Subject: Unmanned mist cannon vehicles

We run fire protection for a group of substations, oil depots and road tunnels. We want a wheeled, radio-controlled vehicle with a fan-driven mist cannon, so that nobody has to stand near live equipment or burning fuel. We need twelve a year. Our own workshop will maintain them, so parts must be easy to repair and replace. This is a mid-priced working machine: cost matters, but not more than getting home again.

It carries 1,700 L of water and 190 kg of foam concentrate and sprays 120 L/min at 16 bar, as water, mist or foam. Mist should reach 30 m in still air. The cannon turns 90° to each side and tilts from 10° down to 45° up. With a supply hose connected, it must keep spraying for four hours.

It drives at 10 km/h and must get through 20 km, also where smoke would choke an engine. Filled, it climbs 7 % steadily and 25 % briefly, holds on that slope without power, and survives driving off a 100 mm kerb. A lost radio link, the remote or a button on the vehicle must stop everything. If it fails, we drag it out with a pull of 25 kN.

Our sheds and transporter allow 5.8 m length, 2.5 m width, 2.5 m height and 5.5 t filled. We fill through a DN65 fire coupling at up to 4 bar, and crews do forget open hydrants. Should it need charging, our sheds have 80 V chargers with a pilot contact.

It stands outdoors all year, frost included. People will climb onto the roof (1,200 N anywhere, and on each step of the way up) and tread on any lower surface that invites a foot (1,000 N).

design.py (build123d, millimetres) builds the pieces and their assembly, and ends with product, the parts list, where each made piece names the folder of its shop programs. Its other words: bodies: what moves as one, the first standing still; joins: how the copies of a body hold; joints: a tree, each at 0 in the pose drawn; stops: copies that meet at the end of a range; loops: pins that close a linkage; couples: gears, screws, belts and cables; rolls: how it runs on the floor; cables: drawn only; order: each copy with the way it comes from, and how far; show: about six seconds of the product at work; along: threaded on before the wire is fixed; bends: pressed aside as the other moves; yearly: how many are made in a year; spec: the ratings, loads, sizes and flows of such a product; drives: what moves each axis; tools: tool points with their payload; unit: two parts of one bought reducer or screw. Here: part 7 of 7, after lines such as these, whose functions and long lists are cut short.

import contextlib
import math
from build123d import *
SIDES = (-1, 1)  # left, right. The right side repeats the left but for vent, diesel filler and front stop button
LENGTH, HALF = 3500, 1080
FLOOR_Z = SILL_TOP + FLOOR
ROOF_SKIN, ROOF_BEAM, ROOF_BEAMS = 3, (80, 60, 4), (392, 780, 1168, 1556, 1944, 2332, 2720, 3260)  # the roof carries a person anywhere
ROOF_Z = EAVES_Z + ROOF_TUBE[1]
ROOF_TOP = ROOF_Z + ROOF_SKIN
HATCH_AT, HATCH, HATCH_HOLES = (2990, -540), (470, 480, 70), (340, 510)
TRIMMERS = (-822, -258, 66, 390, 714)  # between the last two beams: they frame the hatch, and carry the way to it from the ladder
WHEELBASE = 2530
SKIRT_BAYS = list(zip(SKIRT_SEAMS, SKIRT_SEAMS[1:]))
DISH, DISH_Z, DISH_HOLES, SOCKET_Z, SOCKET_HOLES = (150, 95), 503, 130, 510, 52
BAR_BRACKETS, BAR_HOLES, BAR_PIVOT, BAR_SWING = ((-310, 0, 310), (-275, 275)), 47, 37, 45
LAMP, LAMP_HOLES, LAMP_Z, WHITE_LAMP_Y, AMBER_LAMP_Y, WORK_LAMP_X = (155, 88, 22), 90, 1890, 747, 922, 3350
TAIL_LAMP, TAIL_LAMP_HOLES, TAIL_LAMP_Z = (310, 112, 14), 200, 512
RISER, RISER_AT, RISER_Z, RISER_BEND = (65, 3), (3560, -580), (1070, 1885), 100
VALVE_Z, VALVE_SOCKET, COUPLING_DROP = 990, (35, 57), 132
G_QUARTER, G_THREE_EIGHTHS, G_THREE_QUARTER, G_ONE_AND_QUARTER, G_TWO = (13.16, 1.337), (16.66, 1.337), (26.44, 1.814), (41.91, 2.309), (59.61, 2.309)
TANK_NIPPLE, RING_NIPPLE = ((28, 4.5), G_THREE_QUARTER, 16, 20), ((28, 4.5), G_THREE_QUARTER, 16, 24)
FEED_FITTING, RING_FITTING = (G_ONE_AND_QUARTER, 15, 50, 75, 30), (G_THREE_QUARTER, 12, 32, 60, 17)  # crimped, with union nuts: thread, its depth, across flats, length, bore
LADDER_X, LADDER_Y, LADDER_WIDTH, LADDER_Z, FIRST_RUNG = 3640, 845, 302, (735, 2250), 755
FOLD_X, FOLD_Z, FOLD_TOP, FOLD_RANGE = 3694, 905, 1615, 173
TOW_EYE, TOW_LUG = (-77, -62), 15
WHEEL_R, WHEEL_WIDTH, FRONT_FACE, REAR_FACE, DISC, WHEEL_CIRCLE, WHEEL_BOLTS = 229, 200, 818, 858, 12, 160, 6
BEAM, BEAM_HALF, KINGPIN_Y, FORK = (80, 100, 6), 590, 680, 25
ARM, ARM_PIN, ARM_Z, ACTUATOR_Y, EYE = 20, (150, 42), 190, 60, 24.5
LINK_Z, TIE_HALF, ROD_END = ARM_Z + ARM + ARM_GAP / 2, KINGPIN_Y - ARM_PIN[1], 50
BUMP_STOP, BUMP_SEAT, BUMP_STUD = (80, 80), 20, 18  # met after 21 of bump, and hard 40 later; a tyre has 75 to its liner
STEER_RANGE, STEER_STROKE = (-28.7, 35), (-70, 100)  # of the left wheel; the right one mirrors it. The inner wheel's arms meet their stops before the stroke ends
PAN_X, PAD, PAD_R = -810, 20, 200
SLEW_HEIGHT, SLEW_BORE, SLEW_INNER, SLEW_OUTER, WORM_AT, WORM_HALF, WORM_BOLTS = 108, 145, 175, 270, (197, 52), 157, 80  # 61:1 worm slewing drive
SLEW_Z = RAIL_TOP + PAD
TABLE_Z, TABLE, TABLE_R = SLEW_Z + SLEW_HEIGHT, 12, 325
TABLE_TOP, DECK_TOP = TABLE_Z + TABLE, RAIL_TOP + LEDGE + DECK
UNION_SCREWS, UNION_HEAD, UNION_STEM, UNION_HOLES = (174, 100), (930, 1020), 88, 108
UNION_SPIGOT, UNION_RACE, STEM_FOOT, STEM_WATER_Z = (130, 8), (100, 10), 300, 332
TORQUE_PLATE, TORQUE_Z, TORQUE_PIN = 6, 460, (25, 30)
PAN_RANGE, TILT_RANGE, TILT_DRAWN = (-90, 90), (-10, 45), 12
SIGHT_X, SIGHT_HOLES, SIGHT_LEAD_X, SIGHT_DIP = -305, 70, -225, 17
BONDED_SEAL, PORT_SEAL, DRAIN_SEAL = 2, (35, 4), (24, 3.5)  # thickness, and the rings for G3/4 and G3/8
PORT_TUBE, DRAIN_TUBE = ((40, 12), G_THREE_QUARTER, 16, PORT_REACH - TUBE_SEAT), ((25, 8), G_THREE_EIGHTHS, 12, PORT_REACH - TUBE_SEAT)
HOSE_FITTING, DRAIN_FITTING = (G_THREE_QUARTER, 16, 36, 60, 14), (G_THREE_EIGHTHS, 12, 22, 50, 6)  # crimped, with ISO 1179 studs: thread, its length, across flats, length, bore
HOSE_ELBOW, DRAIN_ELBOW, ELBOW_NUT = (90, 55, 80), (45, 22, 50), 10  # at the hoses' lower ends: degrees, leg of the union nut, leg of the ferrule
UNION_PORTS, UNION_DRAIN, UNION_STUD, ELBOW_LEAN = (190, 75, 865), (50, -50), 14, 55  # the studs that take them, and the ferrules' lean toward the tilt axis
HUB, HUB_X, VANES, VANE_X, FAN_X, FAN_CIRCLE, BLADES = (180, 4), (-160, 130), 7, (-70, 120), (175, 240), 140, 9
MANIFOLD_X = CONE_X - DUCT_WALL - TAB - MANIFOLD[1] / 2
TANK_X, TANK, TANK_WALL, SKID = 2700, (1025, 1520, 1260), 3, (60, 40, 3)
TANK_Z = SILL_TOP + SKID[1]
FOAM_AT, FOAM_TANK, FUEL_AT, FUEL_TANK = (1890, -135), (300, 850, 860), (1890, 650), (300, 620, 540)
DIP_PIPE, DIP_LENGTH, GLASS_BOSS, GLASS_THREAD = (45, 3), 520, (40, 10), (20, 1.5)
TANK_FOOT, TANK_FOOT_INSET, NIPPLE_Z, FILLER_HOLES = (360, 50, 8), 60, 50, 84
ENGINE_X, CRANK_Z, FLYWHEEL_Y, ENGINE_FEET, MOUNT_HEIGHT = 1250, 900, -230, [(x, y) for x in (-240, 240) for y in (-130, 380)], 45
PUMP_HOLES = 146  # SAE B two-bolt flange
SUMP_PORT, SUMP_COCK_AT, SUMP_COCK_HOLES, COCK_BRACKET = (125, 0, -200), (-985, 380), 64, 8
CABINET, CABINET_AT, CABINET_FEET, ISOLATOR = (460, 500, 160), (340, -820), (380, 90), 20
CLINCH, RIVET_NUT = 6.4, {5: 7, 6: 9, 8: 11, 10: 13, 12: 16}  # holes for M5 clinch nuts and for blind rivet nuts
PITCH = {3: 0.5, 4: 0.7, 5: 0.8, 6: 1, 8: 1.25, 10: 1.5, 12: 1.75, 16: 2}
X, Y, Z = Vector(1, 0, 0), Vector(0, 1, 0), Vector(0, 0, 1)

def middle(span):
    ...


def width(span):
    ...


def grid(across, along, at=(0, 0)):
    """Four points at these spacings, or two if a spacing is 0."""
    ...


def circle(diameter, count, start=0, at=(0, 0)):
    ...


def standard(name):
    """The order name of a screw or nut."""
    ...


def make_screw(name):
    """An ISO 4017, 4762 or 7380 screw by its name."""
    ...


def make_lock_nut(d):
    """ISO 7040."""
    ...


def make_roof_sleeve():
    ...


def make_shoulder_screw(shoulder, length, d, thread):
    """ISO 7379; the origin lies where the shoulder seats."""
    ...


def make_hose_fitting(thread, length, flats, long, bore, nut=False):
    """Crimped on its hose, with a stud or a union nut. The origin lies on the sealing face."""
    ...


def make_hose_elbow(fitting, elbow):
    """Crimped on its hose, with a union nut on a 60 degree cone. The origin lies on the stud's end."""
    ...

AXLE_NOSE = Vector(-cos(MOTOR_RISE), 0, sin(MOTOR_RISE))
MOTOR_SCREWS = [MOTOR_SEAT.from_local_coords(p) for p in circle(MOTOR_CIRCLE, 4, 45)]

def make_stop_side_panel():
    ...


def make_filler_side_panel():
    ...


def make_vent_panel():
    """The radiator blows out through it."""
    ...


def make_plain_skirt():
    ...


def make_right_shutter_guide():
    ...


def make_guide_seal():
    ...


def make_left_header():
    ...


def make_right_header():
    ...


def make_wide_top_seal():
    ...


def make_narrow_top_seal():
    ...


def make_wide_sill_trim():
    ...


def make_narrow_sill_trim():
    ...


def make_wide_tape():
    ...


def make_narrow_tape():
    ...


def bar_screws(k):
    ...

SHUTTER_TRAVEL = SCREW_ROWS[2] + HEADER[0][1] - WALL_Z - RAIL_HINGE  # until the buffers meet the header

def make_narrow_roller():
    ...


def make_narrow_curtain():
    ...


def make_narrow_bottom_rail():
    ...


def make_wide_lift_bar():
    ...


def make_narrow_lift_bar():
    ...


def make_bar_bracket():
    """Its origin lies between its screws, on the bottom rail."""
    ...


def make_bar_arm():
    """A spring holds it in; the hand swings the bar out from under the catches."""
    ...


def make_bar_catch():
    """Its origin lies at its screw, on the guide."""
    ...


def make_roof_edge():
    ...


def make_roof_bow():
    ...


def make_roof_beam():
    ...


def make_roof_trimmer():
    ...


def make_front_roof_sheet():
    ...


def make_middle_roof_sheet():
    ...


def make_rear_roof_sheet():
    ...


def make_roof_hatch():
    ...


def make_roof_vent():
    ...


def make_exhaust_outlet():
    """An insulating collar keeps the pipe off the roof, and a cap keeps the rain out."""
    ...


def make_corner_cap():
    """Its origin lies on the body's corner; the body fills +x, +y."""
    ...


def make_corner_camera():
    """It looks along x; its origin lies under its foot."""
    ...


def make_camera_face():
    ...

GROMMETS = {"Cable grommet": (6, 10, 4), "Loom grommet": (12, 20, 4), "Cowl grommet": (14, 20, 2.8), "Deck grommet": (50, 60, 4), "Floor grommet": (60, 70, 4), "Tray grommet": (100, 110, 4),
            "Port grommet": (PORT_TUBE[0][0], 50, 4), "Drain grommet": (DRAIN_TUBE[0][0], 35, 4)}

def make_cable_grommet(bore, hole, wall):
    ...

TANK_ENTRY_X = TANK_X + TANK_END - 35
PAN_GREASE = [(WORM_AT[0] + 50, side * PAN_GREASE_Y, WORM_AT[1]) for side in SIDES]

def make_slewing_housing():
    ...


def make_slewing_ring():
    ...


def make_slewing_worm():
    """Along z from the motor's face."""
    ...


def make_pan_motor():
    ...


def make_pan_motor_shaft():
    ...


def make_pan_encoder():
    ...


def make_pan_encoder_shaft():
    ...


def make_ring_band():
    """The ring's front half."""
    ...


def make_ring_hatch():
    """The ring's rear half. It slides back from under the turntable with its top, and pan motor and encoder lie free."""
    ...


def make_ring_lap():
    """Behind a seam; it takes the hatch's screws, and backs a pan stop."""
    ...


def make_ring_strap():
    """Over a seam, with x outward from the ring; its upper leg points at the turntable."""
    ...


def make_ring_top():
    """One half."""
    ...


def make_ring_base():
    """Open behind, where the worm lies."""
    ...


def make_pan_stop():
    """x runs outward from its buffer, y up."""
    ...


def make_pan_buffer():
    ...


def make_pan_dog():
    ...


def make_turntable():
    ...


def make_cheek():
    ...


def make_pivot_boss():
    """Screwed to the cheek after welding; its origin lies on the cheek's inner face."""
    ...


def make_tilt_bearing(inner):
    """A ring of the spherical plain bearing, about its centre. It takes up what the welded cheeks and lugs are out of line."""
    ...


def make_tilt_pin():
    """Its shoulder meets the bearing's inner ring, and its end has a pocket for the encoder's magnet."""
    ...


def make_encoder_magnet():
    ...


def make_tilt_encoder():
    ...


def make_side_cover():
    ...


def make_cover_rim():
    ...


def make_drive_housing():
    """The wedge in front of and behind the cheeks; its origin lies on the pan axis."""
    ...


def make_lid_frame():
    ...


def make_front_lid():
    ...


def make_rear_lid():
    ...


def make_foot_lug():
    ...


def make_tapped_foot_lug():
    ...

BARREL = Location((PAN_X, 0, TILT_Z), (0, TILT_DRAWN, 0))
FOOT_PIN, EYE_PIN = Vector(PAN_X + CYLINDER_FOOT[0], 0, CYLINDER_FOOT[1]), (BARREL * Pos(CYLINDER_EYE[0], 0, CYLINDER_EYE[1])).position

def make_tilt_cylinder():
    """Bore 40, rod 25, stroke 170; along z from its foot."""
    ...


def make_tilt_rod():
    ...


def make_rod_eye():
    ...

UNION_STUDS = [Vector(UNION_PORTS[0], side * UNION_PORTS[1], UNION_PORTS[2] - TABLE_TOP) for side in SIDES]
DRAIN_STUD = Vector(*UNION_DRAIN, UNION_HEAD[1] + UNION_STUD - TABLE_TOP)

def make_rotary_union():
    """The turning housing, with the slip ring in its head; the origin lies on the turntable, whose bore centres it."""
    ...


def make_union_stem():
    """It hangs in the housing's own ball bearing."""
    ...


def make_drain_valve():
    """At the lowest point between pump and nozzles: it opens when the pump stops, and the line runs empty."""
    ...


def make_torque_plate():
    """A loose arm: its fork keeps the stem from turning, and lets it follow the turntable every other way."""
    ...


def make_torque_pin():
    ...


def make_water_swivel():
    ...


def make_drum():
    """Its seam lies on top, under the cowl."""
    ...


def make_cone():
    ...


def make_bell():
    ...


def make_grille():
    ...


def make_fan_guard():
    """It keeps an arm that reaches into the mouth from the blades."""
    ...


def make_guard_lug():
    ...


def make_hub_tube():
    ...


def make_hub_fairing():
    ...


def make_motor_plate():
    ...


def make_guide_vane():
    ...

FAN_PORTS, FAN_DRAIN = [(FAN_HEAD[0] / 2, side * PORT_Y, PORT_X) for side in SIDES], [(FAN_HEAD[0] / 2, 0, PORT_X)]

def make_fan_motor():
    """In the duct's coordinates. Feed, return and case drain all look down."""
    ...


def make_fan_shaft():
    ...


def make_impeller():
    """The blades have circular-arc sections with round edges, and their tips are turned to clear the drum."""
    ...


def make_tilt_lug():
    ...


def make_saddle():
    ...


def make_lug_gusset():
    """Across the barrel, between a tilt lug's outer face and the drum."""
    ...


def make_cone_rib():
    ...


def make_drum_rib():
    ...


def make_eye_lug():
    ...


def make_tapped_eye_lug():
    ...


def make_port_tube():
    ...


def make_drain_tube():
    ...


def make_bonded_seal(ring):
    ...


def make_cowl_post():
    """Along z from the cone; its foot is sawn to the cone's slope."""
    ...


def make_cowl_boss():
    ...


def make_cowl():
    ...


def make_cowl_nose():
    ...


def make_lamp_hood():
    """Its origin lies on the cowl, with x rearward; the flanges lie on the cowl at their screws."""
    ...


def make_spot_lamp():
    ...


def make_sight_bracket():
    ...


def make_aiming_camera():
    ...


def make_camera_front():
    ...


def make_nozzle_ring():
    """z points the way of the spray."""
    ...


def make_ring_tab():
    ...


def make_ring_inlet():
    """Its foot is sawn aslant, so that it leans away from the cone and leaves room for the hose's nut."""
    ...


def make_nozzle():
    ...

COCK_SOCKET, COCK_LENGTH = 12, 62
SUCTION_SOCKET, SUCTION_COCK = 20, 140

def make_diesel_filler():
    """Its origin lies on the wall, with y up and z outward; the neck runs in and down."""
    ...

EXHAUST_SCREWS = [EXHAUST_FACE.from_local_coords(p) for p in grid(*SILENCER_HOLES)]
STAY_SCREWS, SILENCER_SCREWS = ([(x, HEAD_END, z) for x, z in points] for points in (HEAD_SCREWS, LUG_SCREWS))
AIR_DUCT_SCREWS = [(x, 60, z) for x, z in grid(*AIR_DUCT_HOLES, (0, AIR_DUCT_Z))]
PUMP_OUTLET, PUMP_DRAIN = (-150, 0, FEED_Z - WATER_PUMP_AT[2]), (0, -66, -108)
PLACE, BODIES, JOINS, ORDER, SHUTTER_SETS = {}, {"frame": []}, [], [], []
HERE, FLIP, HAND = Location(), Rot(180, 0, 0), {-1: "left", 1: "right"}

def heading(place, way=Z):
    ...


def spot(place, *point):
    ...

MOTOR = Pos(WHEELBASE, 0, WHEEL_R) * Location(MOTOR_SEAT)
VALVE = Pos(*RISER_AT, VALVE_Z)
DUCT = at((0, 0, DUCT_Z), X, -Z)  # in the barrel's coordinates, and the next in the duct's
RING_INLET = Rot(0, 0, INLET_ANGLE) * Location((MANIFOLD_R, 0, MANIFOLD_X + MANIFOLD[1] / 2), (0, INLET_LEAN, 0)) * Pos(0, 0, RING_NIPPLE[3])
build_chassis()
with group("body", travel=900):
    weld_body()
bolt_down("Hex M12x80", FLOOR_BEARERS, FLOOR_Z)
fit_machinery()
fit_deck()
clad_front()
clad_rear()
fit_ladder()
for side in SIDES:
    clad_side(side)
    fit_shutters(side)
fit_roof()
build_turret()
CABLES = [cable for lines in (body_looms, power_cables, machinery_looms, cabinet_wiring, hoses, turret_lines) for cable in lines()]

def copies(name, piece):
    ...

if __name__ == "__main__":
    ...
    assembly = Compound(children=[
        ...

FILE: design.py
        *copies("Guide seal", make_guide_seal()),  # Guide seal
        *copies("Right shutter guide", make_right_shutter_guide()),  # Right shutter guide
        *copies("Wide top seal", make_wide_top_seal()),  # Wide top seal
        *copies("Wide tape", make_wide_tape()),  # Wide tape
        *copies("Wide sill trim", make_wide_sill_trim()),  # Wide sill trim
        *copies("Wide lift bar", make_wide_lift_bar()),  # Wide lift bar
        *copies("Bar bracket", make_bar_bracket()),  # Bar bracket
        *copies("Bar arm", make_bar_arm()),  # Bar arm
        *copies("Bar catch", make_bar_catch()),  # Bar catch
        *copies("Narrow roller", make_narrow_roller()),  # Narrow roller
        *copies("Narrow curtain", make_narrow_curtain()),  # Narrow curtain
        *copies("Narrow bottom rail", make_narrow_bottom_rail()),  # Narrow bottom rail
        *copies("Narrow top seal", make_narrow_top_seal()),  # Narrow top seal
        *copies("Narrow tape", make_narrow_tape()),  # Narrow tape
        *copies("Narrow sill trim", make_narrow_sill_trim()),  # Narrow sill trim
        *copies("Narrow lift bar", make_narrow_lift_bar()),  # Narrow lift bar
        *copies("Left header", make_left_header()),  # Left header
        *copies("Plain skirt", make_plain_skirt()),  # Plain skirt
        *copies("Vent panel", make_vent_panel()),  # Vent panel
        *copies("Filler side panel", make_filler_side_panel()),  # Filler side panel
        *copies("Diesel filler", make_diesel_filler()),  # Diesel filler
        *copies("Stop side panel", make_stop_side_panel()),  # Stop side panel
        *copies("Right header", make_right_header()),  # Right header
        *copies("Roof edge", make_roof_edge()),  # Roof edge
        *copies("Roof beam", make_roof_beam()),  # Roof beam
        *copies("Roof trimmer", make_roof_trimmer()),  # Roof trimmer
        *copies("Roof bow", make_roof_bow()),  # Roof bow
        *copies("Roof sleeve", make_roof_sleeve()),  # Roof sleeve
        *copies("Front roof sheet", make_front_roof_sheet()),  # Front roof sheet
        *copies("Middle roof sheet", make_middle_roof_sheet()),  # Middle roof sheet
        *copies("Rear roof sheet", make_rear_roof_sheet()),  # Rear roof sheet
        *copies("Roof hatch", make_roof_hatch()),  # Roof hatch
        *copies("Roof vent", make_roof_vent()),  # Roof vent
        *copies("Exhaust outlet", make_exhaust_outlet()),  # Exhaust outlet
        *copies("Corner cap", make_corner_cap()),  # Corner cap
        *copies("Corner camera", make_corner_camera()),  # Corner camera
        *copies("Camera face", make_camera_face()),  # Camera face
        *copies("Slewing housing", make_slewing_housing()),  # Slewing housing
        *copies("Slewing ring", make_slewing_ring()),  # Slewing ring
        *copies("Slewing worm", make_slewing_worm()),  # Slewing worm
        *copies("Pan motor", make_pan_motor()),  # Pan motor
        *copies("Pan motor shaft", make_pan_motor_shaft()),  # Pan motor shaft
        *copies("Pan encoder", make_pan_encoder()),  # Pan encoder
        *copies("Pan encoder shaft", make_pan_encoder_shaft()),  # Pan encoder shaft
        *copies("Ring base", make_ring_base()),  # Ring base
        *copies("Ring band", make_ring_band()),  # Ring band
        *copies("Pan stop", make_pan_stop()),  # Pan stop
        *copies("Ring top", make_ring_top()),  # Ring top
        *copies("Pan buffer", make_pan_buffer()),  # Pan buffer
        *copies("Ring hatch", make_ring_hatch()),  # Ring hatch
        *copies("Ring lap", make_ring_lap()),  # Ring lap
        *copies("Ring strap", make_ring_strap()),  # Ring strap
        *copies("Turntable", make_turntable()),  # Turntable
        *copies("Pan dog", make_pan_dog()),  # Pan dog
        *copies("Foot lug", make_foot_lug()),  # Foot lug
        *copies("Tapped foot lug", make_tapped_foot_lug()),  # Tapped foot lug
        *copies("Cheek", make_cheek()),  # Cheek
        *copies("Drive housing", make_drive_housing()),  # Drive housing
        *copies("Lid frame", make_lid_frame()),  # Lid frame
        *copies("Rotary union", make_rotary_union()),  # Rotary union
        *copies("Union stem", make_union_stem()),  # Union stem
        *copies("Torque plate", make_torque_plate()),  # Torque plate
        *copies("Torque pin", make_torque_pin()),  # Torque pin
        *copies("Drain valve", make_drain_valve()),  # Drain valve
        *copies("Hose elbow", make_hose_elbow(HOSE_FITTING, HOSE_ELBOW)),  # Hose elbow
        *copies("Drain elbow", make_hose_elbow(DRAIN_FITTING, DRAIN_ELBOW)),  # Drain elbow
        *copies("Water swivel", make_water_swivel()),  # Water swivel
        *copies("Drain fitting", make_hose_fitting(*DRAIN_FITTING)),  # Drain fitting
        *copies("Tilt cylinder", make_tilt_cylinder()),  # Tilt cylinder
        *copies("Tilt rod", make_tilt_rod()),  # Tilt rod
        *copies("Rod eye", make_rod_eye()),  # Rod eye
        *copies("Cylinder pin", make_shoulder_screw(20, 35, 16, 22)),  # Cylinder pin
        *copies("Drum", make_drum()),  # Drum
        *copies("Hub tube", make_hub_tube()),  # Hub tube

        *copies("Hub fairing", make_hub_fairing()),  # Hub fairing
        *copies("Motor plate", make_motor_plate()),  # Motor plate
        *copies("Guide vane", make_guide_vane()),  # Guide vane
        *copies("Fan guard", make_fan_guard()),  # Fan guard
        *copies("Guard lug", make_guard_lug()),  # Guard lug
        *copies("Cone", make_cone()),  # Cone
        *copies("Bell", make_bell()),  # Bell
        *copies("Saddle", make_saddle()),  # Saddle
        *copies("Tilt lug", make_tilt_lug()),  # Tilt lug
        *copies("Lug gusset", make_lug_gusset()),  # Lug gusset
        *copies("Cone rib", make_cone_rib()),  # Cone rib
        *copies("Drum rib", make_drum_rib()),  # Drum rib
        *copies("Eye lug", make_eye_lug()),  # Eye lug
        *copies("Tapped eye lug", make_tapped_eye_lug()),  # Tapped eye lug
        *copies("Cowl post", make_cowl_post()),  # Cowl post
        *copies("Cowl boss", make_cowl_boss()),  # Cowl boss
        *copies("Port grommet", make_cable_grommet(*GROMMETS["Port grommet"])),  # Port grommet
        *copies("Drain grommet", make_cable_grommet(*GROMMETS["Drain grommet"])),  # Drain grommet
        *copies("Fan motor", make_fan_motor()),  # Fan motor
        *copies("Fan shaft", make_fan_shaft()),  # Fan shaft
        *copies("Port seal", make_bonded_seal(PORT_SEAL)),  # Port seal
        *copies("Drain seal", make_bonded_seal(DRAIN_SEAL)),  # Drain seal
        *copies("Port tube", make_port_tube()),  # Port tube
        *copies("Hose fitting", make_hose_fitting(*HOSE_FITTING)),  # Hose fitting
        *copies("Drain tube", make_drain_tube()),  # Drain tube
        *copies("Impeller", make_impeller()),  # Impeller
        *copies("Grille", make_grille()),  # Grille
        *copies("Nozzle ring", make_nozzle_ring()),  # Nozzle ring
        *copies("Ring tab", make_ring_tab()),  # Ring tab
        *copies("Ring inlet", make_ring_inlet()),  # Ring inlet
        *copies("Ring fitting", make_hose_fitting(*RING_FITTING, nut=True)),  # Ring fitting
        *copies("Nozzle", make_nozzle()),  # Nozzle
        *copies("Cowl", make_cowl()),  # Cowl
        *copies("Cowl nose", make_cowl_nose()),  # Cowl nose
        *copies("Cowl grommet", make_cable_grommet(*GROMMETS["Cowl grommet"])),  # Cowl grommet
        *copies("Sight bracket", make_sight_bracket()),  # Sight bracket
        *copies("Aiming camera", make_aiming_camera()),  # Aiming camera
        *copies("Camera front", make_camera_front()),  # Camera front
        *copies("Spot lamp", make_spot_lamp()),  # Spot lamp
        *copies("Lamp hood", make_lamp_hood()),  # Lamp hood
        *copies("Tilt pin", make_tilt_pin()),  # Tilt pin
        *copies("Pivot boss", make_pivot_boss()),  # Pivot boss
        *copies("Tilt bearing", make_tilt_bearing(inner=False)),  # Tilt bearing
        *copies("Tilt bearing ball", make_tilt_bearing(inner=True)),  # Tilt bearing ball
        *copies("Encoder magnet", make_encoder_magnet()),  # Encoder magnet
        *copies("Tilt encoder", make_tilt_encoder()),  # Tilt encoder
        *copies("Front lid", make_front_lid()),  # Front lid
        *copies("Rear lid", make_rear_lid()),  # Rear lid
        *copies("Cover rim", make_cover_rim()),  # Cover rim
        *copies("Side cover", make_side_cover()),  # Side cover
        *copies("Button screw M3x6, A2, thread lock", make_screw("ISO7380 M3x6")),  # Button screw M3x6, A2, thread lock
        *copies("Button screw M5x8, A2, thread lock", make_screw("ISO7380 M5x8")),  # Button screw M5x8, A2, thread lock
        *copies("Button screw M5x10, A2, thread lock", make_screw("ISO7380 M5x10")),  # Button screw M5x10, A2, thread lock
        *copies("Button screw M5x12, A2, thread lock", make_screw("ISO7380 M5x12")),  # Button screw M5x12, A2, thread lock
        *copies("Button screw M5x16, A2, thread lock", make_screw("ISO7380 M5x16")),  # Button screw M5x16, A2, thread lock
        *copies("Button screw M5x20, A2, thread lock", make_screw("ISO7380 M5x20")),  # Button screw M5x20, A2, thread lock
        *copies("Button screw M6x10, A2, thread lock", make_screw("ISO7380 M6x10")),  # Button screw M6x10, A2, thread lock
        *copies("Button screw M6x12, A2, thread lock", make_screw("ISO7380 M6x12")),  # Button screw M6x12, A2, thread lock
        *copies("Button screw M6x16, A2, thread lock", make_screw("ISO7380 M6x16")),  # Button screw M6x16, A2, thread lock
        *copies("Button screw M6x20, A2, thread lock", make_screw("ISO7380 M6x20")),  # Button screw M6x20, A2, thread lock
        *copies("Button screw M6x25, A2, thread lock", make_screw("ISO7380 M6x25")),  # Button screw M6x25, A2, thread lock
        *copies("Cap screw M6x20, thread lock", make_screw("ISO4762 M6x20")),  # Cap screw M6x20, thread lock
        *copies("Cap screw M6x80, thread lock", make_screw("ISO4762 M6x80")),  # Cap screw M6x80, thread lock
        *copies("Cap screw M8x20, thread lock", make_screw("ISO4762 M8x20")),  # Cap screw M8x20, thread lock
        *copies("Cap screw M8x25, thread lock", make_screw("ISO4762 M8x25")),  # Cap screw M8x25, thread lock
        *copies("Cap screw M10x30, thread lock", make_screw("ISO4762 M10x30")),  # Cap screw M10x30, thread lock
        *copies("Cap screw M12x30, thread lock", make_screw("ISO4762 M12x30")),  # Cap screw M12x30, thread lock
        *copies("Cap screw M16x40, thread lock", make_screw("ISO4762 M16x40")),  # Cap screw M16x40, thread lock
        *copies("Cap screw M16x50, thread lock", make_screw("ISO4762 M16x50")),  # Cap screw M16x50, thread lock
        *copies("Hex screw M8x20, thread lock", make_screw("ISO4017 M8x20")),  # Hex screw M8x20, thread lock
        *copies("Hex screw M8x25, A2", make_screw("ISO4017 M8x25")),  # Hex screw M8x25, A2
        *copies("Hex screw M8x30, thread lock", make_screw("ISO4017 M8x30")),  # Hex screw M8x30, thread lock
        *copies("Hex screw M12x35, thread lock", make_screw("ISO4017 M12x35")),  # Hex screw M12x35, thread lock
        *copies("Hex screw M12x70, thread lock", make_screw("ISO4017 M12x70")),  # Hex screw M12x70, thread lock
        *copies("Hex screw M12x80", make_screw("ISO4017 M12x80")),  # Hex screw M12x80
        *copies("Hex screw M12x90, thread lock", make_screw("ISO4017 M12x90")),  # Hex screw M12x90, thread lock
        *copies("Hex screw M12x120", make_screw("ISO4017 M12x120")),  # Hex screw M12x120
        *copies("Hex screw M16x30, thread lock", make_screw("ISO4017 M16x30")),  # Hex screw M16x30, thread lock
        *copies("Hex screw M16x35, A2, thread lock", make_screw("ISO4017 M16x35")),  # Hex screw M16x35, A2, thread lock
        *copies("Hex screw M16x120", make_screw("ISO4017 M16x120")),  # Hex screw M16x120
        *copies("Lock nut M8", make_lock_nut(8)),  # Lock nut M8
        *copies("Lock nut M12", make_lock_nut(12)),  # Lock nut M12
        *copies("Lock nut M16", make_lock_nut(16)),  # Lock nut M16
    ])


# ---------------------------------------------------------------- product

RED, WHITE, BLACK, GREY = "#e00f2e paint", "#ecebe6 paint", "#17181a paint", "#85898c paint"
SILVER, BRIGHT, DARK, RUBBER = "#c9cbc8 paint", "stainless steel", "black plastic", "black rubber"
MILD, STRONG, SHEET, STAINLESS = "mild steel S235", "structural steel S355", "steel DC01", "stainless steel 304"
ALLOY, PROFILE = "aluminium 5052-H32", "aluminium 6063-T6"

MADE = {
    (STRONG, BLACK): ["Frame rail", "Cross member", "Rear member", "Turret pad", "Body mount", "Spring hanger", "Axle beam", "Fork plate", "Actuator bracket", "Knuckle", "Steering arm",
                      "Spring plate", "Tie rod", "Tow lug", "Rail sleeve", "Hanger sleeve", "Bumper", "Bumper stay", "Outrigger", "Arch stay", "Lock stop", "Bump seat", "Damper stud", "Damper ear", "Torque pin"],
    (MILD, BLACK): ["Tail plate", "Battery tray", "Deck ledge", "Arch liner", "Bumper cap", "Bearer", "Bolted bearer", "Bearer sleeve", "Skirt strut", "Torque plate", "Antenna bracket", "Oil trough", "Oil end",
                    "Oil port end", "Oil lid", "Oil filler ring", "Loom arm", "Oil tank foot", "Fuel port end", "Fuel nipple", "Oil nipple", "Fuel lid", "Fuel outlet", "Fuel filler nipple", "Guard lug",
                    "Fuel trough", "Fuel end", "Oil baffle", "Dip pipe", "Suction nipple", "Glass boss", "Cock bracket"],
    (MILD, GREY): ["Front floor", "Rear floor"],
    (MILD, RED): ["Nose panel", "Nose corner", "Front arch panel", "Deck", "Left sill", "Right sill", "Front sill", "Rear sill", "Corner post", "Riser corner post", "Ladder corner post", "Wall post",
                  "Riser post", "Ladder post", "Left top rail", "Right top rail", "Front top rail", "Rear top rail", "Pipe strap", "Ring band", "Ring top", "Ring base", "Drive housing", "Lid frame",
                  "Hub tube", "Motor plate", "Guide vane", "Cowl post", "Cowl boss", "Ring hatch", "Ring lap"],
    (STRONG, RED): ["Pan stop", "Pan dog", "Turntable", "Cheek", "Pivot boss", "Foot lug", "Tapped foot lug", "Saddle", "Tilt lug", "Eye lug", "Tapped eye lug", "Lug gusset", "Cone rib", "Drum rib"],
    (SHEET, RED): ["Left front panel", "Right front panel", "Narrow side panel", "Wide side panel", "Riser panel", "Rear panel", "Ladder panel", "Short skirt", "Isolator skirt",
                   "Service panel", "Rear arch skirt", "Socket skirt", "Tail skirt", "Corner cap", "Riser cover", "Drum", "Cone", "Bell", "Hub fairing",
                   "Vent panel", "Filler side panel", "Stop side panel", "Plain skirt"],
    (SHEET, BLACK): ["Grille", "Fan guard", "Air duct"],
    (SHEET, GREY): ["Cabinet", "Cabinet corner", "Cabinet lid"],
    ("steel C45", BLACK): ["Front hub"],
    (STRONG, "zinc steel"): ["Port tube", "Drain tube"],
    ("steel C45", "zinc steel"): ["U-bolt"],
    ("alloy steel 42CrMo4", "steel"): ["Kingpin", "Tilt pin"],
    ("alloy steel 42CrMo4", BLACK): ["Stub axle"],
    ("phosphor bronze", "bronze"): ["Bush"],
    (STAINLESS, BRIGHT): ["Tank bottom", "Tank top", "Tank front", "Tank back", "Cross baffle", "Long baffle", "Tank skid", "Skid sleeve", "Outlet flange", "Nipple", "Foam trough", "Foam end", "Foam port end", "Foam lid",
                          "Foam filler ring", "Manhole ring", "Sensor boss",
                          "Foam tank foot", "Riser", "Overflow", "Feed elbow", "Deck plate", "Nozzle ring", "Ring tab", "Top ladder bracket", "Hinge bracket", "Ladder strap",
                          "Frame shim", "Tank rib", "Threaded nipple", "Foam filler nipple", "Feed nipple", "Riser nipple", "Ring inlet", "Ring strap", "Spill pipe", "Silencer stay"],
    (ALLOY, WHITE): ["Cowl", "Cowl nose", "Side cover", "Cover rim", "Front lid", "Rear lid"],
    (ALLOY, RED): ["Lamp hood"],
    (ALLOY, GREY): ["Front roof sheet", "Middle roof sheet", "Rear roof sheet", "Roof hatch"],
    (PROFILE, GREY): ["Roof edge", "Roof bow", "Roof beam", "Roof trimmer", "Roof sleeve"],
    (PROFILE, "aluminium"): ["Left shutter guide", "Right shutter guide", "Left header", "Right header", "Wide sill trim", "Narrow sill trim", "Wide lift bar", "Narrow lift bar", "Ladder rail", "Rung", "Clip rung", "Fold rail",
                             "Fold rung", "Hub cap"],
    ("FR4", "green plastic"): ["Control board"],
}


def tapped(d, points, way, depth, pitch=None, male=False):
    return [{"male": male, "d": d, "pitch": pitch or PITCH[d], "from": list(Vector(p)), "to": list(Vector(p) + way * depth)} for p in points]


def stud(d, length, pitch=None, z=0):
    return tapped(d, [(0, 0, z)], -Z, length, pitch, True)


def port(thread, points, way, depth, male=False):
    return tapped(thread[0], points, way, depth, thread[1], male)


def unit(bought, material, *parts):
    """The pieces of one bought unit: (name, finish, grams, threads...)."""
    return {name: {"bought": bought, "material": material, "finish": finish, "grams": grams, **({"threads": sum(threads, [])} if threads else {})} for name, finish, grams, *threads in parts}


PIPE_PITCH = 2.309  # G1 1/2 and G2, ISO 228
LAMP_THREADS = tapped(5, grid(LAMP_HOLES, 0), Z, 11)
BOUGHT = [
    unit("leaf spring 900 x 60, five leaves of 12, bushed eye and slipper, 1900 kg", "spring steel", ("Leaf spring", BLACK, 17500)),
    unit("progressive bump stop 80 x 80, M12, 30 kN at 40 of travel", "rubber NR", ("Bump stop", RUBBER, 480, stud(12, BUMP_STUD))),
    unit("telescopic damper, 220 to 310 between rubber-bushed eyes 12 x 50, 4 kN at 0.5 m/s", "steel", ("Damper", BLACK, 1600)),
    unit("taper roller bearing 32008 X, 40 x 68 x 19", "steel", ("Inner bearing cone", "steel", 185), ("Inner bearing cup", "steel", 85)),
    unit("taper roller bearing 32006 X, 30 x 55 x 17", "steel", ("Outer bearing cone", "steel", 115), ("Outer bearing cup", "steel", 55)),
    unit("radial shaft seal 50 x 68 x 8 NBR", "rubber NBR", ("Hub seal", RUBBER, 20)),
    unit("self-locking shaft nut M25 x 1.5", "steel", ("Hub nut", "zinc steel", 35, tapped(25, [(0, 0)], Z, 9, 1.5))),
    unit("rod end 20, M20 x 1.5 with jam nut", "steel", ("Rod end", "zinc steel", 380, stud(20, 32, 1.5, ROD_END + 32))),
    unit("shoulder screw ISO 7379 20 x 65, M16", "steel", ("Link pin", "blackened steel", 260, stud(16, 22))),
    unit("shoulder screw ISO 7379 20 x 35, M16, thread lock", "steel", ("Cylinder pin", "blackened steel", 185, stud(16, 22))),
    unit("shoulder screw ISO 7379 10 x 30, M8, A2", "stainless steel", ("Ladder pin", BRIGHT, 32, stud(8, 13))),
    unit("electro-hydraulic actuator 24 V 600 W, 12 kN (30 kN static), stroke 170, with shock valves at 14 kN, load-holding valves as its brake, absolute encoder and CAN driver", "aluminium",
         ("Steering actuator", GREY, 11000), ("Steering rod", "chrome", 1700)),
    unit("steel wheel with solid press-on tyre 457 x 200, 2400 kg", "steel", ("Wheel", BLACK, 27000)),
    unit("steel wheel with solid press-on tyre 457 x 200, 2400 kg", "rubber NR", ("Tyre", RUBBER, 10500)),
    unit("drive axle 4 t with 25:1 reducer, differential and two spring-applied brakes, 4000 N m, with hand release", "steel",
         ("Drive axle", BLACK, 120000, tapped(12, MOTOR_SCREWS, -AXLE_NOSE, 18)),
         ("Rear hub", "#8c1420 paint", 15000, tapped(16, circle(WHEEL_CIRCLE, WHEEL_BOLTS), -Z, 18)), ("Axle pinion", "steel", 4500)),
    unit("AC traction motor 80 V 15 kW 2900 rpm, 150 N m stalled, with encoder", "aluminium", ("Traction motor", GREY, 49000), ("Traction rotor", "steel", 25000)),
    unit("LiFePO4 battery 80 V 150 Ah with management board, protection, thermistors and 300 A fuse", "steel", ("Battery pack", GREY, 125000)),
    unit("traction inverter 80 V 450 A with precharge, contactor and a 25 A fused outlet", "aluminium", ("Inverter", "aluminium", 8000)),
    unit("charging contactor 80 V 100 A with an 80 A fuse, closed by the plug's pilot contact", "PA6", ("Charge contactor", DARK, 900)),
    unit("diesel engine 48 kW 2600 rpm with 24 V starter, alternator and CAN controller", "cast iron",
         ("Engine", "#39424a paint", 235000, tapped(12, [(u, FLYWHEEL_Y, 0) for u, _ in grid(PUMP_HOLES, 0)], Y, 26),
          tapped(8, EXHAUST_SCREWS, -X, 18), tapped(8, STAY_SCREWS, Y, 24), port(G_THREE_QUARTER, [SUMP_PORT], -X, 20))),
    unit("anti-vibration mount 60 x 45, M10", "rubber NR", ("Engine mount", RUBBER, 260, stud(10, 25), tapped(10, [(0, 0, MOUNT_HEIGHT)], -Z, MOUNT_HEIGHT / 2))),
    unit("anti-vibration mount 25 x 20, M6", "rubber NR", ("Cabinet mount", RUBBER, 25, stud(6, 18), tapped(6, [(0, 0, ISOLATOR)], -Z, ISOLATOR / 2))),
    unit("silencer with spark arrester, four-bolt flange and a lug with all-metal locking threads", "stainless steel", ("Silencer", BRIGHT, 9000, tapped(8, SILENCER_SCREWS, Y, 12))),
    unit("multi-layer steel exhaust gasket, bore 46, four holes 80 x 60", "stainless steel", ("Exhaust gasket", BRIGHT, 80)),
    unit("exhaust outlet 50 with insulating roof collar and rain cap", "stainless steel", ("Exhaust outlet", BRIGHT, 700)),
    unit("radiator with oil cooler and fan shroud, 45 kW", "aluminium", ("Radiator", BLACK, 30000, tapped(6, AIR_DUCT_SCREWS, -Y, 14))),
    unit("load-sensing piston pump 45 cm3, 210 bar, SAE B", "cast iron", ("Oil pump", BLACK, 22000)),
    unit("proportional valve bank, four sections, 24 V 0.8 A coils, with filter, pressure sensor and relief valves (210 bar; pan and tilt 160)", "steel", ("Valve bank", "zinc steel", 26000)),
    unit("two-stage water pump 120 L/min 16 bar with hydraulic motor", "bronze",
         ("Water pump", RED, 42000, tapped(60, [(0, -80, 0)], Y, 26, PIPE_PITCH), tapped(48, [PUMP_OUTLET], X, 24, PIPE_PITCH),
          port(G_THREE_QUARTER, [PUMP_DRAIN], Y, 16, male=True))),
    unit("strainer G2", "stainless steel", ("Strainer", BRIGHT, 2600, stud(60, 22, PIPE_PITCH))),
    unit("foam injector G1 1/2 with check valve, flow meter and crimped hose tail", "stainless steel", ("Proportioner", BRIGHT, 2800, stud(48, 20, PIPE_PITCH))),
    unit("foam dosing pump 24 V 250 W, 0 to 4 L/min at 20 bar, with CAN driver", "stainless steel", ("Foam pump", GREY, 7500)),
    unit("flanged ball valve DN50 PN16 with gasket, hose tail and 24 V actuator", "stainless steel", ("Tank valve", BRIGHT, 7000)),
    unit("hydrostatic level sensor 4-20 mA, M10 x 1 with bonded seal", "stainless steel", ("Level sensor", BRIGHT, 110, stud(10, 9, 1))),
    unit("tank lid DN380 with gasket and overfill relief at 0.02 bar", "stainless steel", ("Manhole", BRIGHT, 4200)),
    unit("flanged filler with gasket and breather cap", "aluminium", ("Filler cap", DARK, 220)),
    unit("diesel deck filler 50, 45 degrees, with gasket and breather cap", "aluminium", ("Diesel filler", "aluminium", 380)),
    unit("ultrasonic level sender 24 V with gasket", "PA6", ("Level sender", DARK, 180)),
    unit("oil level and temperature sender 24 V with gasket", "stainless steel", ("Oil sender", DARK, 420)),
    unit("oil level glass M20 x 1.5 with NBR seal", "aluminium", ("Level glass", "aluminium", 16, stud(GLASS_THREAD[0], 9, GLASS_THREAD[1]))),
    unit("full-bore ball cock G2 with sealing washer, DN50 hose tail and a lever that locks open", "brass", ("Suction cock", "brass", 2900, port(G_TWO, [(0, 0)], -Z, SUCTION_SOCKET))),
    unit("flanged oil drain cock DN16 with crimped hose tail and blank cap", "brass", ("Sump cock", "brass", 480)),
    unit("pipe grommet 65 in 75, EPDM", "rubber EPDM", ("Riser grommet", RUBBER, 28)),
    unit("pipe grommet 22 in 32, EPDM", "rubber EPDM", ("Overflow grommet", RUBBER, 10)),
    *(unit(f"cable grommet {bore} in {hole}, EPDM", "rubber EPDM", (name, RUBBER, hole // 8)) for name, (bore, hole, _) in GROMMETS.items()),
    unit("ball cock G3/4 with sealing washer and hose tail", "stainless steel", ("Drain cock", BRIGHT, 310, port(G_THREE_QUARTER, [(0, 0)], -Z, COCK_SOCKET))),
    unit("fuel solenoid valve G3/4, 24 V 8 W, shut without power, with sealing washer and hose tail", "brass", ("Fuel valve", "brass", 520, port(G_THREE_QUARTER, [(0, 0)], -Z, COCK_SOCKET))),
    unit("grease nipple DIN 71412, M6", "steel", ("Grease nipple", "zinc steel", 3, stud(6, 6))),
    unit("self-adhesive EPDM foam gasket 12 x 3.5", "foam", ("Cabinet gasket", RUBBER, 14)),
    unit("ribbed tube plug 50 x 25", "TPE", ("Rail plug", "#c9cbc8 plastic", 8)),
    unit("ribbed tube plug 40 x 25", "TPE", ("Fold rail plug", DARK, 7)),
    *(unit(f"blind rivet nut M{d}, flush head", "stainless steel", (f"Rivet nut M{d}", BRIGHT, round(d ** 3 / 115, 1), tapped(d, [(0, 0, -d)], -Z, d))) for d in RIVET_NUT),
    unit("lead starter battery 24 V 45 Ah in its tray, with a 300 A terminal fuse", "PP", ("Starter battery", DARK, 26000)),
    unit("isolated converter 80 V to 24 V, 60 A", "aluminium", ("Converter", "aluminium", 1900)),
    unit("fuse and relay box 24 V, 12 ways, with safety relay", "PA6", ("Fuse box", DARK, 600)),
    unit("radio receiver with safe stop outputs, and video transmitter, 24 V, external antennas", "aluminium", ("Radio", GREY, 800)),
    unit("bulkhead panel with 13 keyed, sealed sockets", "PA6", ("Connector panel", DARK, 550)),
    unit("junction box IP66 with spring terminals", "PA6", ("Junction box", "#b9bcbd plastic", 330)),
    unit("round lifting handle 132", "PA6", ("Deck catch", DARK, 150)),
    unit("surface latch 68 x 116", "steel", ("Nose latch", BLACK, 600)),
    unit("stand-off pipe clamp 45", "stainless steel", ("Feed clamp", BRIGHT, 160)),
    unit("stand-off pipe clamp 65", "stainless steel", ("Riser clamp", BRIGHT, 150)),
    unit("stand-off pipe clamp 22", "stainless steel", ("Overflow clamp", BRIGHT, 70)),
    unit("ball valve G2 with thread sealant", "stainless steel", ("Fill valve", BRIGHT, 2100, port(G_TWO, [(0, 0, -62)], Z, 22), port(G_TWO, [(0, 0, VALVE_SOCKET[0])], Z, width(VALVE_SOCKET))),
         ("Fill ball", BRIGHT, 650), ("Valve grip", "#1f3f9e plastic", 25)),
    unit("fire coupling DN65 on a G2 elbow, with blank cap", "aluminium", ("Fill coupling", "aluminium", 850, stud(G_TWO[0], 18, G_TWO[1], -44)), ("Coupling cap", "aluminium", 330)),
    unit("LED work lamp 24 V 18 W", "aluminium", ("Work lamp", BLACK, 330, LAMP_THREADS)),
    unit("LED work lamp 24 V 18 W", "PC", ("Work lamp lens", "#dfe3e6 plastic", 90)),
    unit("LED warning lamp 24 V 9 W", "aluminium", ("Warning lamp", BLACK, 300, LAMP_THREADS)),
    unit("LED warning lamp 24 V 9 W", "PC", ("Warning lamp lens", "#f07c10 plastic", 90)),
    unit("LED tail lamp 24 V 8 W", "aluminium", ("Tail lamp", BLACK, 380, tapped(5, grid(TAIL_LAMP_HOLES, 0), Z, 11))),
    unit("LED tail lamp 24 V 8 W", "PC", ("Indicator lens", "#f07c10 plastic", 60), ("Tail lens", "#b80f18 plastic", 60), ("Reversing lens", "#dfe3e6 plastic", 60)),
    unit("LED spot lamp 24 V 10 W", "aluminium", ("Spot lamp", DARK, 120)),
    unit("whip antenna 430, M12 stud", "PVC", ("Antenna", DARK, 140, stud(12, 18)), ("Antenna ferrule", "chrome", 25)),
    unit("outdoor camera 24 V 4 W", "aluminium", ("Corner camera", WHITE, 420, tapped(6, [(0, 0)], Z, 12)), ("Camera face", DARK, 40)),
    unit("visible and infrared camera 24 V 8 W on its bracket", "aluminium", ("Sight bracket", GREY, 260, tapped(5, grid(SIGHT_HOLES, 0), Z, 6)), ("Aiming camera", "#9a9a96 paint", 520),
         ("Camera front", "#e4e0d0 paint", 480)),
    unit("battery isolator switch 300 A in a recessed dish", "PA6", ("Isolator dish", DARK, 520), ("Isolator handle", "#8d8f92 plastic", 30)),
    unit("charging socket 80 V 63 A with pilot contact and flap", "PA6", ("Charging socket", DARK, 190)),
    unit("emergency stop button, two break contacts", "PA6", ("Stop button", "#c8141e plastic", 130)),
    *(unit("roller shutter, 1270 high, with balancing spring roller, cut to width", "aluminium", (f"{size} roller", "aluminium", 4200 - 300 * k), (f"{size} curtain", SILVER, 6400 - 600 * k),
           (f"{size} bottom rail", SILVER, 900 - 100 * k, tapped(5, bar_screws(k), -Z, 9.5))) for k, size in enumerate(("Wide", "Narrow"))),
    unit("roller shutter, 1270 high, with balancing spring roller, cut to width", "PA6", ("Shutter buffer", DARK, 20)),
    unit("shutter side seal for a 3 mm lip, EPDM", "rubber EPDM", ("Guide seal", RUBBER, 90)),
    unit("shutter top seal 12 x 25 x 750, EPDM", "rubber EPDM", ("Wide top seal", RUBBER, 130)),
    unit("shutter top seal 12 x 25 x 675, EPDM", "rubber EPDM", ("Narrow top seal", RUBBER, 120)),
    unit("double-sided acrylic foam tape 1 x 30 x 856", "foam", ("Wide tape", RUBBER, 18)),
    unit("double-sided acrylic foam tape 1 x 30 x 782", "foam", ("Narrow tape", RUBBER, 16)),
    unit("shutter bar bracket with sprung arm and bar clamp", "PA6", ("Bar bracket", DARK, 55), ("Bar arm", DARK, 35)),
    unit("shutter bar catch", "PA6", ("Bar catch", DARK, 35)),
    unit("mushroom vent with hose tail", "aluminium", ("Roof vent", "aluminium", 420)),
    unit("wedge buffer 87 x 22", "rubber EPDM", ("Ladder buffer", RUBBER, 50)),
    unit("spring clip for 30 square tube", "stainless spring steel 301", ("Ladder clip", BRIGHT, 45)),
    unit("rubber buffer 30 x 20, M8", "rubber NR", ("Pan buffer", RUBBER, 30, stud(8, 10))),
    unit("slewing drive 7 inch, sealed worm gearbox 61:1 with ball bearing race, 6500 N m", "steel",
         ("Slewing housing", BLACK, 29000, tapped(16, circle(SLEW_INNER, 16)[1:], Z, 34), tapped(6, PAN_GREASE, -X, 10),
          *(tapped(10, [(u, end * WORM_HALF, v) for u, v in grid(WORM_BOLTS, WORM_BOLTS, WORM_AT)], -end * Y, 20) for end in SIDES)),
         ("Slewing ring", "steel", 15500, tapped(16, [(*p, SLEW_HEIGHT) for p in circle(SLEW_OUTER, 16, 11.25)], -Z, 32)), ("Slewing worm", "steel", 4500)),
    unit("orbital hydraulic motor 50 cm3, 100 N m", "cast iron", ("Pan motor", BLACK, 5000), ("Pan motor shaft", "steel", 700)),
    unit("multi-turn absolute encoder 24 V, CAN, with a 10 mm flatted shaft", "aluminium", ("Pan encoder", DARK, 500), ("Pan encoder shaft", "steel", 50)),
    unit("magnetic absolute encoder 24 V, CAN, air gap 0.5 to 3", "PA6", ("Tilt encoder", DARK, 80)),
    unit("position magnet 16 x 10 in a brass cup, poles across its diameter", "brass", ("Encoder magnet", "brass", 15)),
    unit("spherical plain bearing GE 35 UK-2RS, 35 x 55 x 25, PTFE lined", "steel", ("Tilt bearing", "steel", 120), ("Tilt bearing ball", "chrome", 110)),
    unit("rotary union on its own bearings, one water and five oil passages, with 12-way slip ring", "steel",
         ("Rotary union", RED, 23000, tapped(48, [(0, 0, UNION_HEAD[1] - TABLE_TOP)], -Z, 24, PIPE_PITCH), port(G_THREE_EIGHTHS, [DRAIN_STUD], -Z, UNION_STUD, male=True),
          *(port(G_THREE_QUARTER, [end], -side * Y, UNION_STUD, male=True) for side, end in zip(SIDES, UNION_STUDS))),
         ("Union stem", BRIGHT, 34000, tapped(8, [(*p, TORQUE_Z - TABLE_TOP) for p in grid(0, UNION_HOLES)], Z, 18), port(G_THREE_EIGHTHS, [(0, 0, STEM_FOOT - TABLE_TOP)], Z, 15))),
    unit("automatic drain valve G3/8, 25 bar, open under 0.3 bar, with bonded seal", "stainless steel", ("Drain valve", BRIGHT, 110, stud(G_THREE_EIGHTHS[0], DRAIN_FITTING[1], G_THREE_EIGHTHS[1]))),
    unit("swivel elbow G1 1/2 with a crimped DN19 hose tail", "stainless steel", ("Water swivel", BRIGHT, 1900, stud(48, 20, PIPE_PITCH))),
    unit("hydraulic cylinder 40/25 x 170, 160 bar, piped to a double load-holding valve as its brake", "steel", ("Tilt cylinder", RED, 3300), ("Tilt rod", "chrome", 1500), ("Rod eye", RED, 650)),
    unit("hydraulic fan motor 19 cm3, 16 kW at 3000 rpm, with case drain, brake valve, bearings and shaft seal", "cast iron",
         ("Fan motor", BLACK, 13500, port(G_THREE_QUARTER, FAN_PORTS, -X, PORT_TUBE[2] + 4), port(G_THREE_EIGHTHS, FAN_DRAIN, -X, DRAIN_TUBE[2] + 4)),
         ("Fan shaft", "steel", 4200, tapped(10, [(0, 0, FAN_X[1] - 12)], -Z, 26))),
    unit("axial fan impeller 532, nine blades, keyed bore 30", "aluminium", ("Impeller", "aluminium", 4300)),
    unit("crimped hose fitting DN16, G3/4, 280 bar, with bonded seal", "steel", ("Hose fitting", "zinc steel", 310, stud(G_THREE_QUARTER[0], HOSE_FITTING[1], G_THREE_QUARTER[1]))),
    unit("crimped hose fitting G3/8 with bonded seal", "steel", ("Drain fitting", "zinc steel", 90, stud(G_THREE_EIGHTHS[0], DRAIN_FITTING[1], G_THREE_EIGHTHS[1]))),
    unit("crimped hose elbow DN16, 90 degrees, union nut G3/4 with O-ring cone, 280 bar", "steel", ("Hose elbow", "zinc steel", 380, port(G_THREE_QUARTER, [(0, 0)], -Z, ELBOW_NUT))),
    unit("crimped hose elbow DN6, 45 degrees, union nut G3/8 with O-ring cone", "steel", ("Drain elbow", "zinc steel", 100, port(G_THREE_EIGHTHS, [(0, 0)], -Z, ELBOW_NUT))),
    unit("bonded seal washer G3/4, self-centring, with NBR lip, 350 bar", "steel", ("Port seal", "zinc steel", 5)),
    unit("bonded seal washer G3/8, self-centring, with NBR lip", "steel", ("Drain seal", "zinc steel", 3)),
    unit("crimped hose fitting DN32, union nut G1 1/4 with flat seal, 25 bar", "stainless steel", ("Feed fitting", BRIGHT, 520, port(G_ONE_AND_QUARTER, [(0, 0)], -Z, FEED_FITTING[1]))),
    unit("crimped hose fitting DN19, union nut G3/4 with flat seal, 25 bar", "stainless steel", ("Ring fitting", BRIGHT, 190, port(G_THREE_QUARTER, [(0, 0)], -Z, RING_FITTING[1]))),
    unit("full-cone mist nozzle G1/4, 6 L/min at 16 bar, with thread sealant", "stainless steel", ("Nozzle", BRIGHT, 65, stud(G_QUARTER[0], 7, G_QUARTER[1]))),
]

PIECES = {name: {"folder": name.lower().replace(" ", "_").replace("-", "_"), "material": material, "finish": finish} for (material, finish), names in MADE.items() for name in names}
PIECES |= {name: piece for pieces in BOUGHT for name, piece in pieces.items()}
PIECES |= {name: {"bought": standard(name), "finish": BRIGHT if "A2" in name else "zinc steel"} for name in PLACE if " screw M" in name or name.startswith("Lock nut")}
PIECES["Cone"]["inside"] = SILVER
PIECES["Ladder clip"]["flexible"] = True
PIECES |= {"Standoff": {"bought": "STANDOFF M3x8"}, "Clinch nut": {"bought": "CLINCH M5"}, "Hub washer": {"bought": "ISO7089 M24"}}


def hinge(name, on, moves, point, axis, span=None, **words):
    return {"name": name, "type": "hinge", "on": on, "moves": moves, "at": list(Vector(point)), "axis": list(axis), **({"range": list(span)} if span else {}), **words}


def slide(name, on, moves, point, axis, span, **words):
    return {**hinge(name, on, moves, point, axis.normalized(), span, **words), "type": "slide"}


FAN_AXIS = BARREL * DUCT
product = {
    "name": "Wheeled firefighting mist cannon vehicle",
    "yearly": 12,
    "pieces": PIECES,
    "bodies": BODIES,
    "joins": JOINS,
    "joints": [
        *(hinge(f"{HAND[side]} rear wheel", "frame", f"{HAND[side]} rear wheel", (WHEELBASE, side * REAR_FACE, WHEEL_R), -Y) for side in SIDES),
        hinge("traction rotor", "frame", "traction rotor", MOTOR.position, -AXLE_NOSE),
        hinge("steer", "frame", "left knuckle", (0, -KINGPIN_Y, WHEEL_R), Z, STEER_RANGE),
        hinge("right kingpin", "frame", "right knuckle", (0, KINGPIN_Y, WHEEL_R), Z),
        hinge("tie rod", "left knuckle", "tie rod", (ARM_PIN[0], -TIE_HALF, LINK_Z), Z),
        hinge("actuator eye", "frame", "steering actuator", (-ARM_PIN[0], ACTUATOR_Y, LINK_Z), Z),
        slide("steering stroke", "steering actuator", "steering rod", (-ARM_PIN[0], ACTUATOR_Y - 400, LINK_Z), -Y, STEER_STROKE),
        *(hinge(f"{HAND[side]} front wheel", f"{HAND[side]} knuckle", f"{HAND[side]} front wheel", (0, side * FRONT_FACE, WHEEL_R), -Y) for side in SIDES),
        hinge("pan", "frame", "pedestal", (PAN_X, 0, TABLE_Z), Z, PAN_RANGE),
        hinge("pan worm", "frame", "pan worm", (PAN_X + WORM_AT[0], 0, SLEW_Z + WORM_AT[1]), Y),
        hinge("tilt", "pedestal", "barrel", BARREL.position, Y, [angle - TILT_DRAWN for angle in TILT_RANGE]),
        hinge("cylinder foot", "pedestal", "tilt cylinder", FOOT_PIN, Y),
        slide("tilt stroke", "tilt cylinder", "tilt rod", (FOOT_PIN + EYE_PIN) / 2, EYE_PIN - FOOT_PIN, (-83, 87)),
        hinge("fan", "barrel", "fan", spot(FAN_AXIS, 0, 0, HUB_X[1]), heading(FAN_AXIS)),
        hinge("ladder", "frame", "folding ladder", (FOLD_X, LADDER_Y, FOLD_Z), Y, (0, FOLD_RANGE), holds_by=["Ladder clip-1", "Fold rung-3"]),
        hinge("fill valve", "frame", "fill lever", VALVE.position, X, (0, 90), holds_by=["Fill valve-1", "Fill ball-1"]),
        *(hinge(f"{HAND[side]} isolator", "frame", f"{HAND[side]} isolator", (middle(SKIRT_BAYS[1]), side * HALF, DISH_Z), side * Y, (0, 90), holds_by=[f"Isolator dish-{n}", f"Isolator handle-{n}"])
          for n, side in enumerate(SIDES, 1)),
        *(slide(moves, "frame", moves, point, Z, (0, SHUTTER_TRAVEL), after={swings: BAR_SWING}, holds_by=shutter[0:3:2]) for moves, swings, _, point, _, shutter in SHUTTER_SETS),
        *(hinge(swings, moves, swings, point, side * X, (0, BAR_SWING), holds_by=lock) for moves, swings, side, point, lock, _ in SHUTTER_SETS),
    ],
    "stops": [
        {"joint": "steer", "at": STEER_RANGE[1], "between": ["Steering arm-3", "Lock stop-1"]},
        {"joint": "steer", "at": STEER_RANGE[0], "between": ["Steering arm-5", "Lock stop-3"]},
        {"joint": "ladder", "at": FOLD_RANGE, "between": ["Fold rail-1", "Ladder buffer-1"]},
        *({"joint": moves, "at": SHUTTER_TRAVEL, "between": [shutter[-1], f"{HAND[side].title()} header-1"]} for moves, _, side, _, _, shutter in SHUTTER_SETS),
    ],
    "loops": [
        {"between": ["tie rod", "right knuckle"], "at": [ARM_PIN[0], TIE_HALF, LINK_Z], "axis": [0, 0, 1]},
        {"between": ["steering rod", "left knuckle"], "at": [-ARM_PIN[0], -TIE_HALF, LINK_Z], "axis": [0, 0, 1]},
        {"between": ["tilt rod", "barrel"], "at": list(EYE_PIN), "axis": [0, 1, 0]},
    ],

    "couples": [
        {"follows": "traction rotor", "drive": "left rear wheel", "ratio": 25, "between": ["Axle pinion-1", "Rear hub-1"], "unit": True},
        {"follows": "right rear wheel", "drive": "left rear wheel", "ratio": 1, "between": ["Rear hub-2", "Rear hub-1"], "unit": True},  # a differential; 1:1 holds only straight ahead
        {"follows": "pan worm", "drive": "pan", "ratio": 61, "between": ["Slewing worm-1", "Slewing ring-1"], "unit": True},
    ],
    "bends": [["Ladder clip-1", "Fold rung-3"]],
    "rolls": {"along": [-1, 0, 0], "wheels": [[f"{HAND[side]} {axle} wheel", f"Tyre-{2 * k + n}"] for k, axle in enumerate(("front", "rear")) for n, side in enumerate(SIDES, 1)]},
    "drives": [
        {"joint": "left rear wheel", "by": ["Traction motor-1", "Traction rotor-1"], "rated": 1170, "peak": 3560, "speed": 695, "brake": True},  # it drives both wheels, and these are their sums
        {"joint": "steer", "by": ["Steering actuator-1", "Steering rod-1"], "rated": 840, "peak": 1250, "speed": 15, "brake": True},  # 8 and 12 kN on the shortest lever, 105; holding valves are its brake
        {"joint": "pan", "by": ["Pan motor-1", "Pan motor shaft-1"], "rated": 1800, "peak": 2400, "speed": 12, "brake": True},  # the self-locking worm is its brake
        {"joint": "tilt", "by": ["Tilt cylinder-1", "Tilt rod-1"], "rated": 900, "peak": 1250, "speed": 6, "brake": True},  # 12 kN of pull on 104; a holding valve is its brake
        {"joint": "fan", "by": ["Fan motor-1", "Fan shaft-1"], "rated": 50, "peak": 58, "speed": 18000},
    ],
    "tools": [
        {"on": "Nozzle ring-1", "at": spot(FAN_AXIS, 0, 0, MANIFOLD_X), "payload_kg": 2},  # the water in ring and hose
        {"on": "Tank bottom-1", "at": [TANK_X, 0, TANK_Z + TANK_WALL], "payload_kg": 1700},
        {"on": "Foam trough-1", "at": [*FOAM_AT, FLOOR_Z + TANK_FOOT[2] + TANK_WALL], "payload_kg": 190},
    ],
    # 80 V, floating: battery pack with its 300 A fuse, left isolator, contactor in the inverter. The inverter feeds the traction motor (three orange
    #   cables of 14) and both brakes (a cable of 8 each), and reads the motor's encoder (6). A cable of 12, fused at 25 A ahead of the contactor, goes to the converter.
    # 80 V, 63 A: charging socket, charging contactor with its 80 A fuse, the inverter's terminals behind the isolator. The socket is dead until the plug's pilot closes the contactor.
    # 24 V, 60 A: converter, fuse box, sockets of the cabinet, counted from the front. 0 and 3: junction boxes for lamps, corner cameras and stop
    #   buttons; 4: steering actuator with its driver, pump motor and encoder; 5: pan encoder; 6: slip ring, for tilt encoder, aiming camera and spot lamps;
    #   9: foam pump (11 A), whose driver reads the flow meter and the foam tank's sender; 10: engine controller, which works the fuel valve, reads the senders of the fuel
    #   and oil tanks, and stops the engine if the oil is low or hot. The radio's antennas are on 1 and 2, and 7 brings the 80 V and the inverter's CAN.
    # 24 V, 8 A fuse: control board. Socket 8: coils of the valve bank for fan, water pump, pan and tilt (0.8 A each) and its pressure sensor;
    #   9: the foam pump's enable; 11: tank valve; 12: the water tank's level sensor.
    # 24 V, 250 A: starter battery with its fuse, right isolator, starter and alternator (red cables).
    # Oil, 210 bar (160 for pan and tilt): pump, valve bank, rotary union, fan motor and tilt cylinder; two lines each to the pan motor and the water pump's motor.
    #   The leak oil of pump and fan motor goes straight to the tank.
    # Any stop button (yellow cables), the remote's own or a lost radio link drops the safety relay: contactor, brake release, steering, valve coils,
    #   foam pump, fuel valve and engine all lose their supply.
    "cables": CABLES,
    "order": ORDER,
    "show": [
        {"move": {"roll": 900}, "light": True, "seconds": 1.2},
        {"move": {"steer": 25}, "seconds": 0.5},
        {"move": {"steer": 0, "pan": 55, "tilt": 20, "fan": 500}, "seconds": 1.3},
        {"move": {"pan": -55, "tilt": 5, "fan": 2000}, "seconds": 2},
        {"move": {"pan": 0, "tilt": 0, "fan": 2880}, "seconds": 1},
    ],
    "spec": {
        "grams": 3_000_000,
        "use": "vehicle, outdoor, wet",
        "volts": 80,
        "loads": [
            {"on": "Rung-1", "newtons": 1200, "way": [0, 0, -1]},
            {"on": "Deck-1", "newtons": 1000, "way": [0, 0, -1], "at": [-600, 700, DECK_TOP]},
            {"on": "Deck-1", "newtons": 1000, "way": [0, 0, -1], "at": [-100, 950, DECK_TOP]},
            {"on": "Tow lug-1", "newtons": 25000, "way": [1, 0, 0], "at": spot(PLACE["Tow lug"][0], *TOW_EYE, 0)},  # half the laden weight
            {"on": "Rear roof sheet-1", "newtons": 1200, "way": [0, 0, -1], "at": [HATCH_AT[0], middle(TRIMMERS[2:4]), ROOF_TOP]},
            {"on": "Roof beam-6", "newtons": 1200, "way": [0, 0, -1], "at": [ROOF_BEAMS[5], 0, ROOF_Z]},
            {"in": "Port tube-1", "bar": 210},
            {"in": "Feed elbow-1", "bar": 16},
        ],
        "run_hours": 2,  # 20 km of travel on a charge
        "flows": [
            {"of": "water", "bar": 4, "in": spot(VALVE, 95, 0, -COUPLING_DROP), "out": [TANK_ENTRY_X + 10, RISER_AT[1], RISER_Z[1]], "open": {"fill valve": 90}, "shut": {"fill valve": 0}, "bore": 40},
            {"of": "water", "bar": 16, "in": spot(FAN_AXIS * RING_INLET, 0, 0, RING_NIPPLE[2] + RING_FITTING[3] - 10), "out": spot(PLACE["Nozzle"][0], 0, 0, 30), "bore": 6},
        ],
    },
}
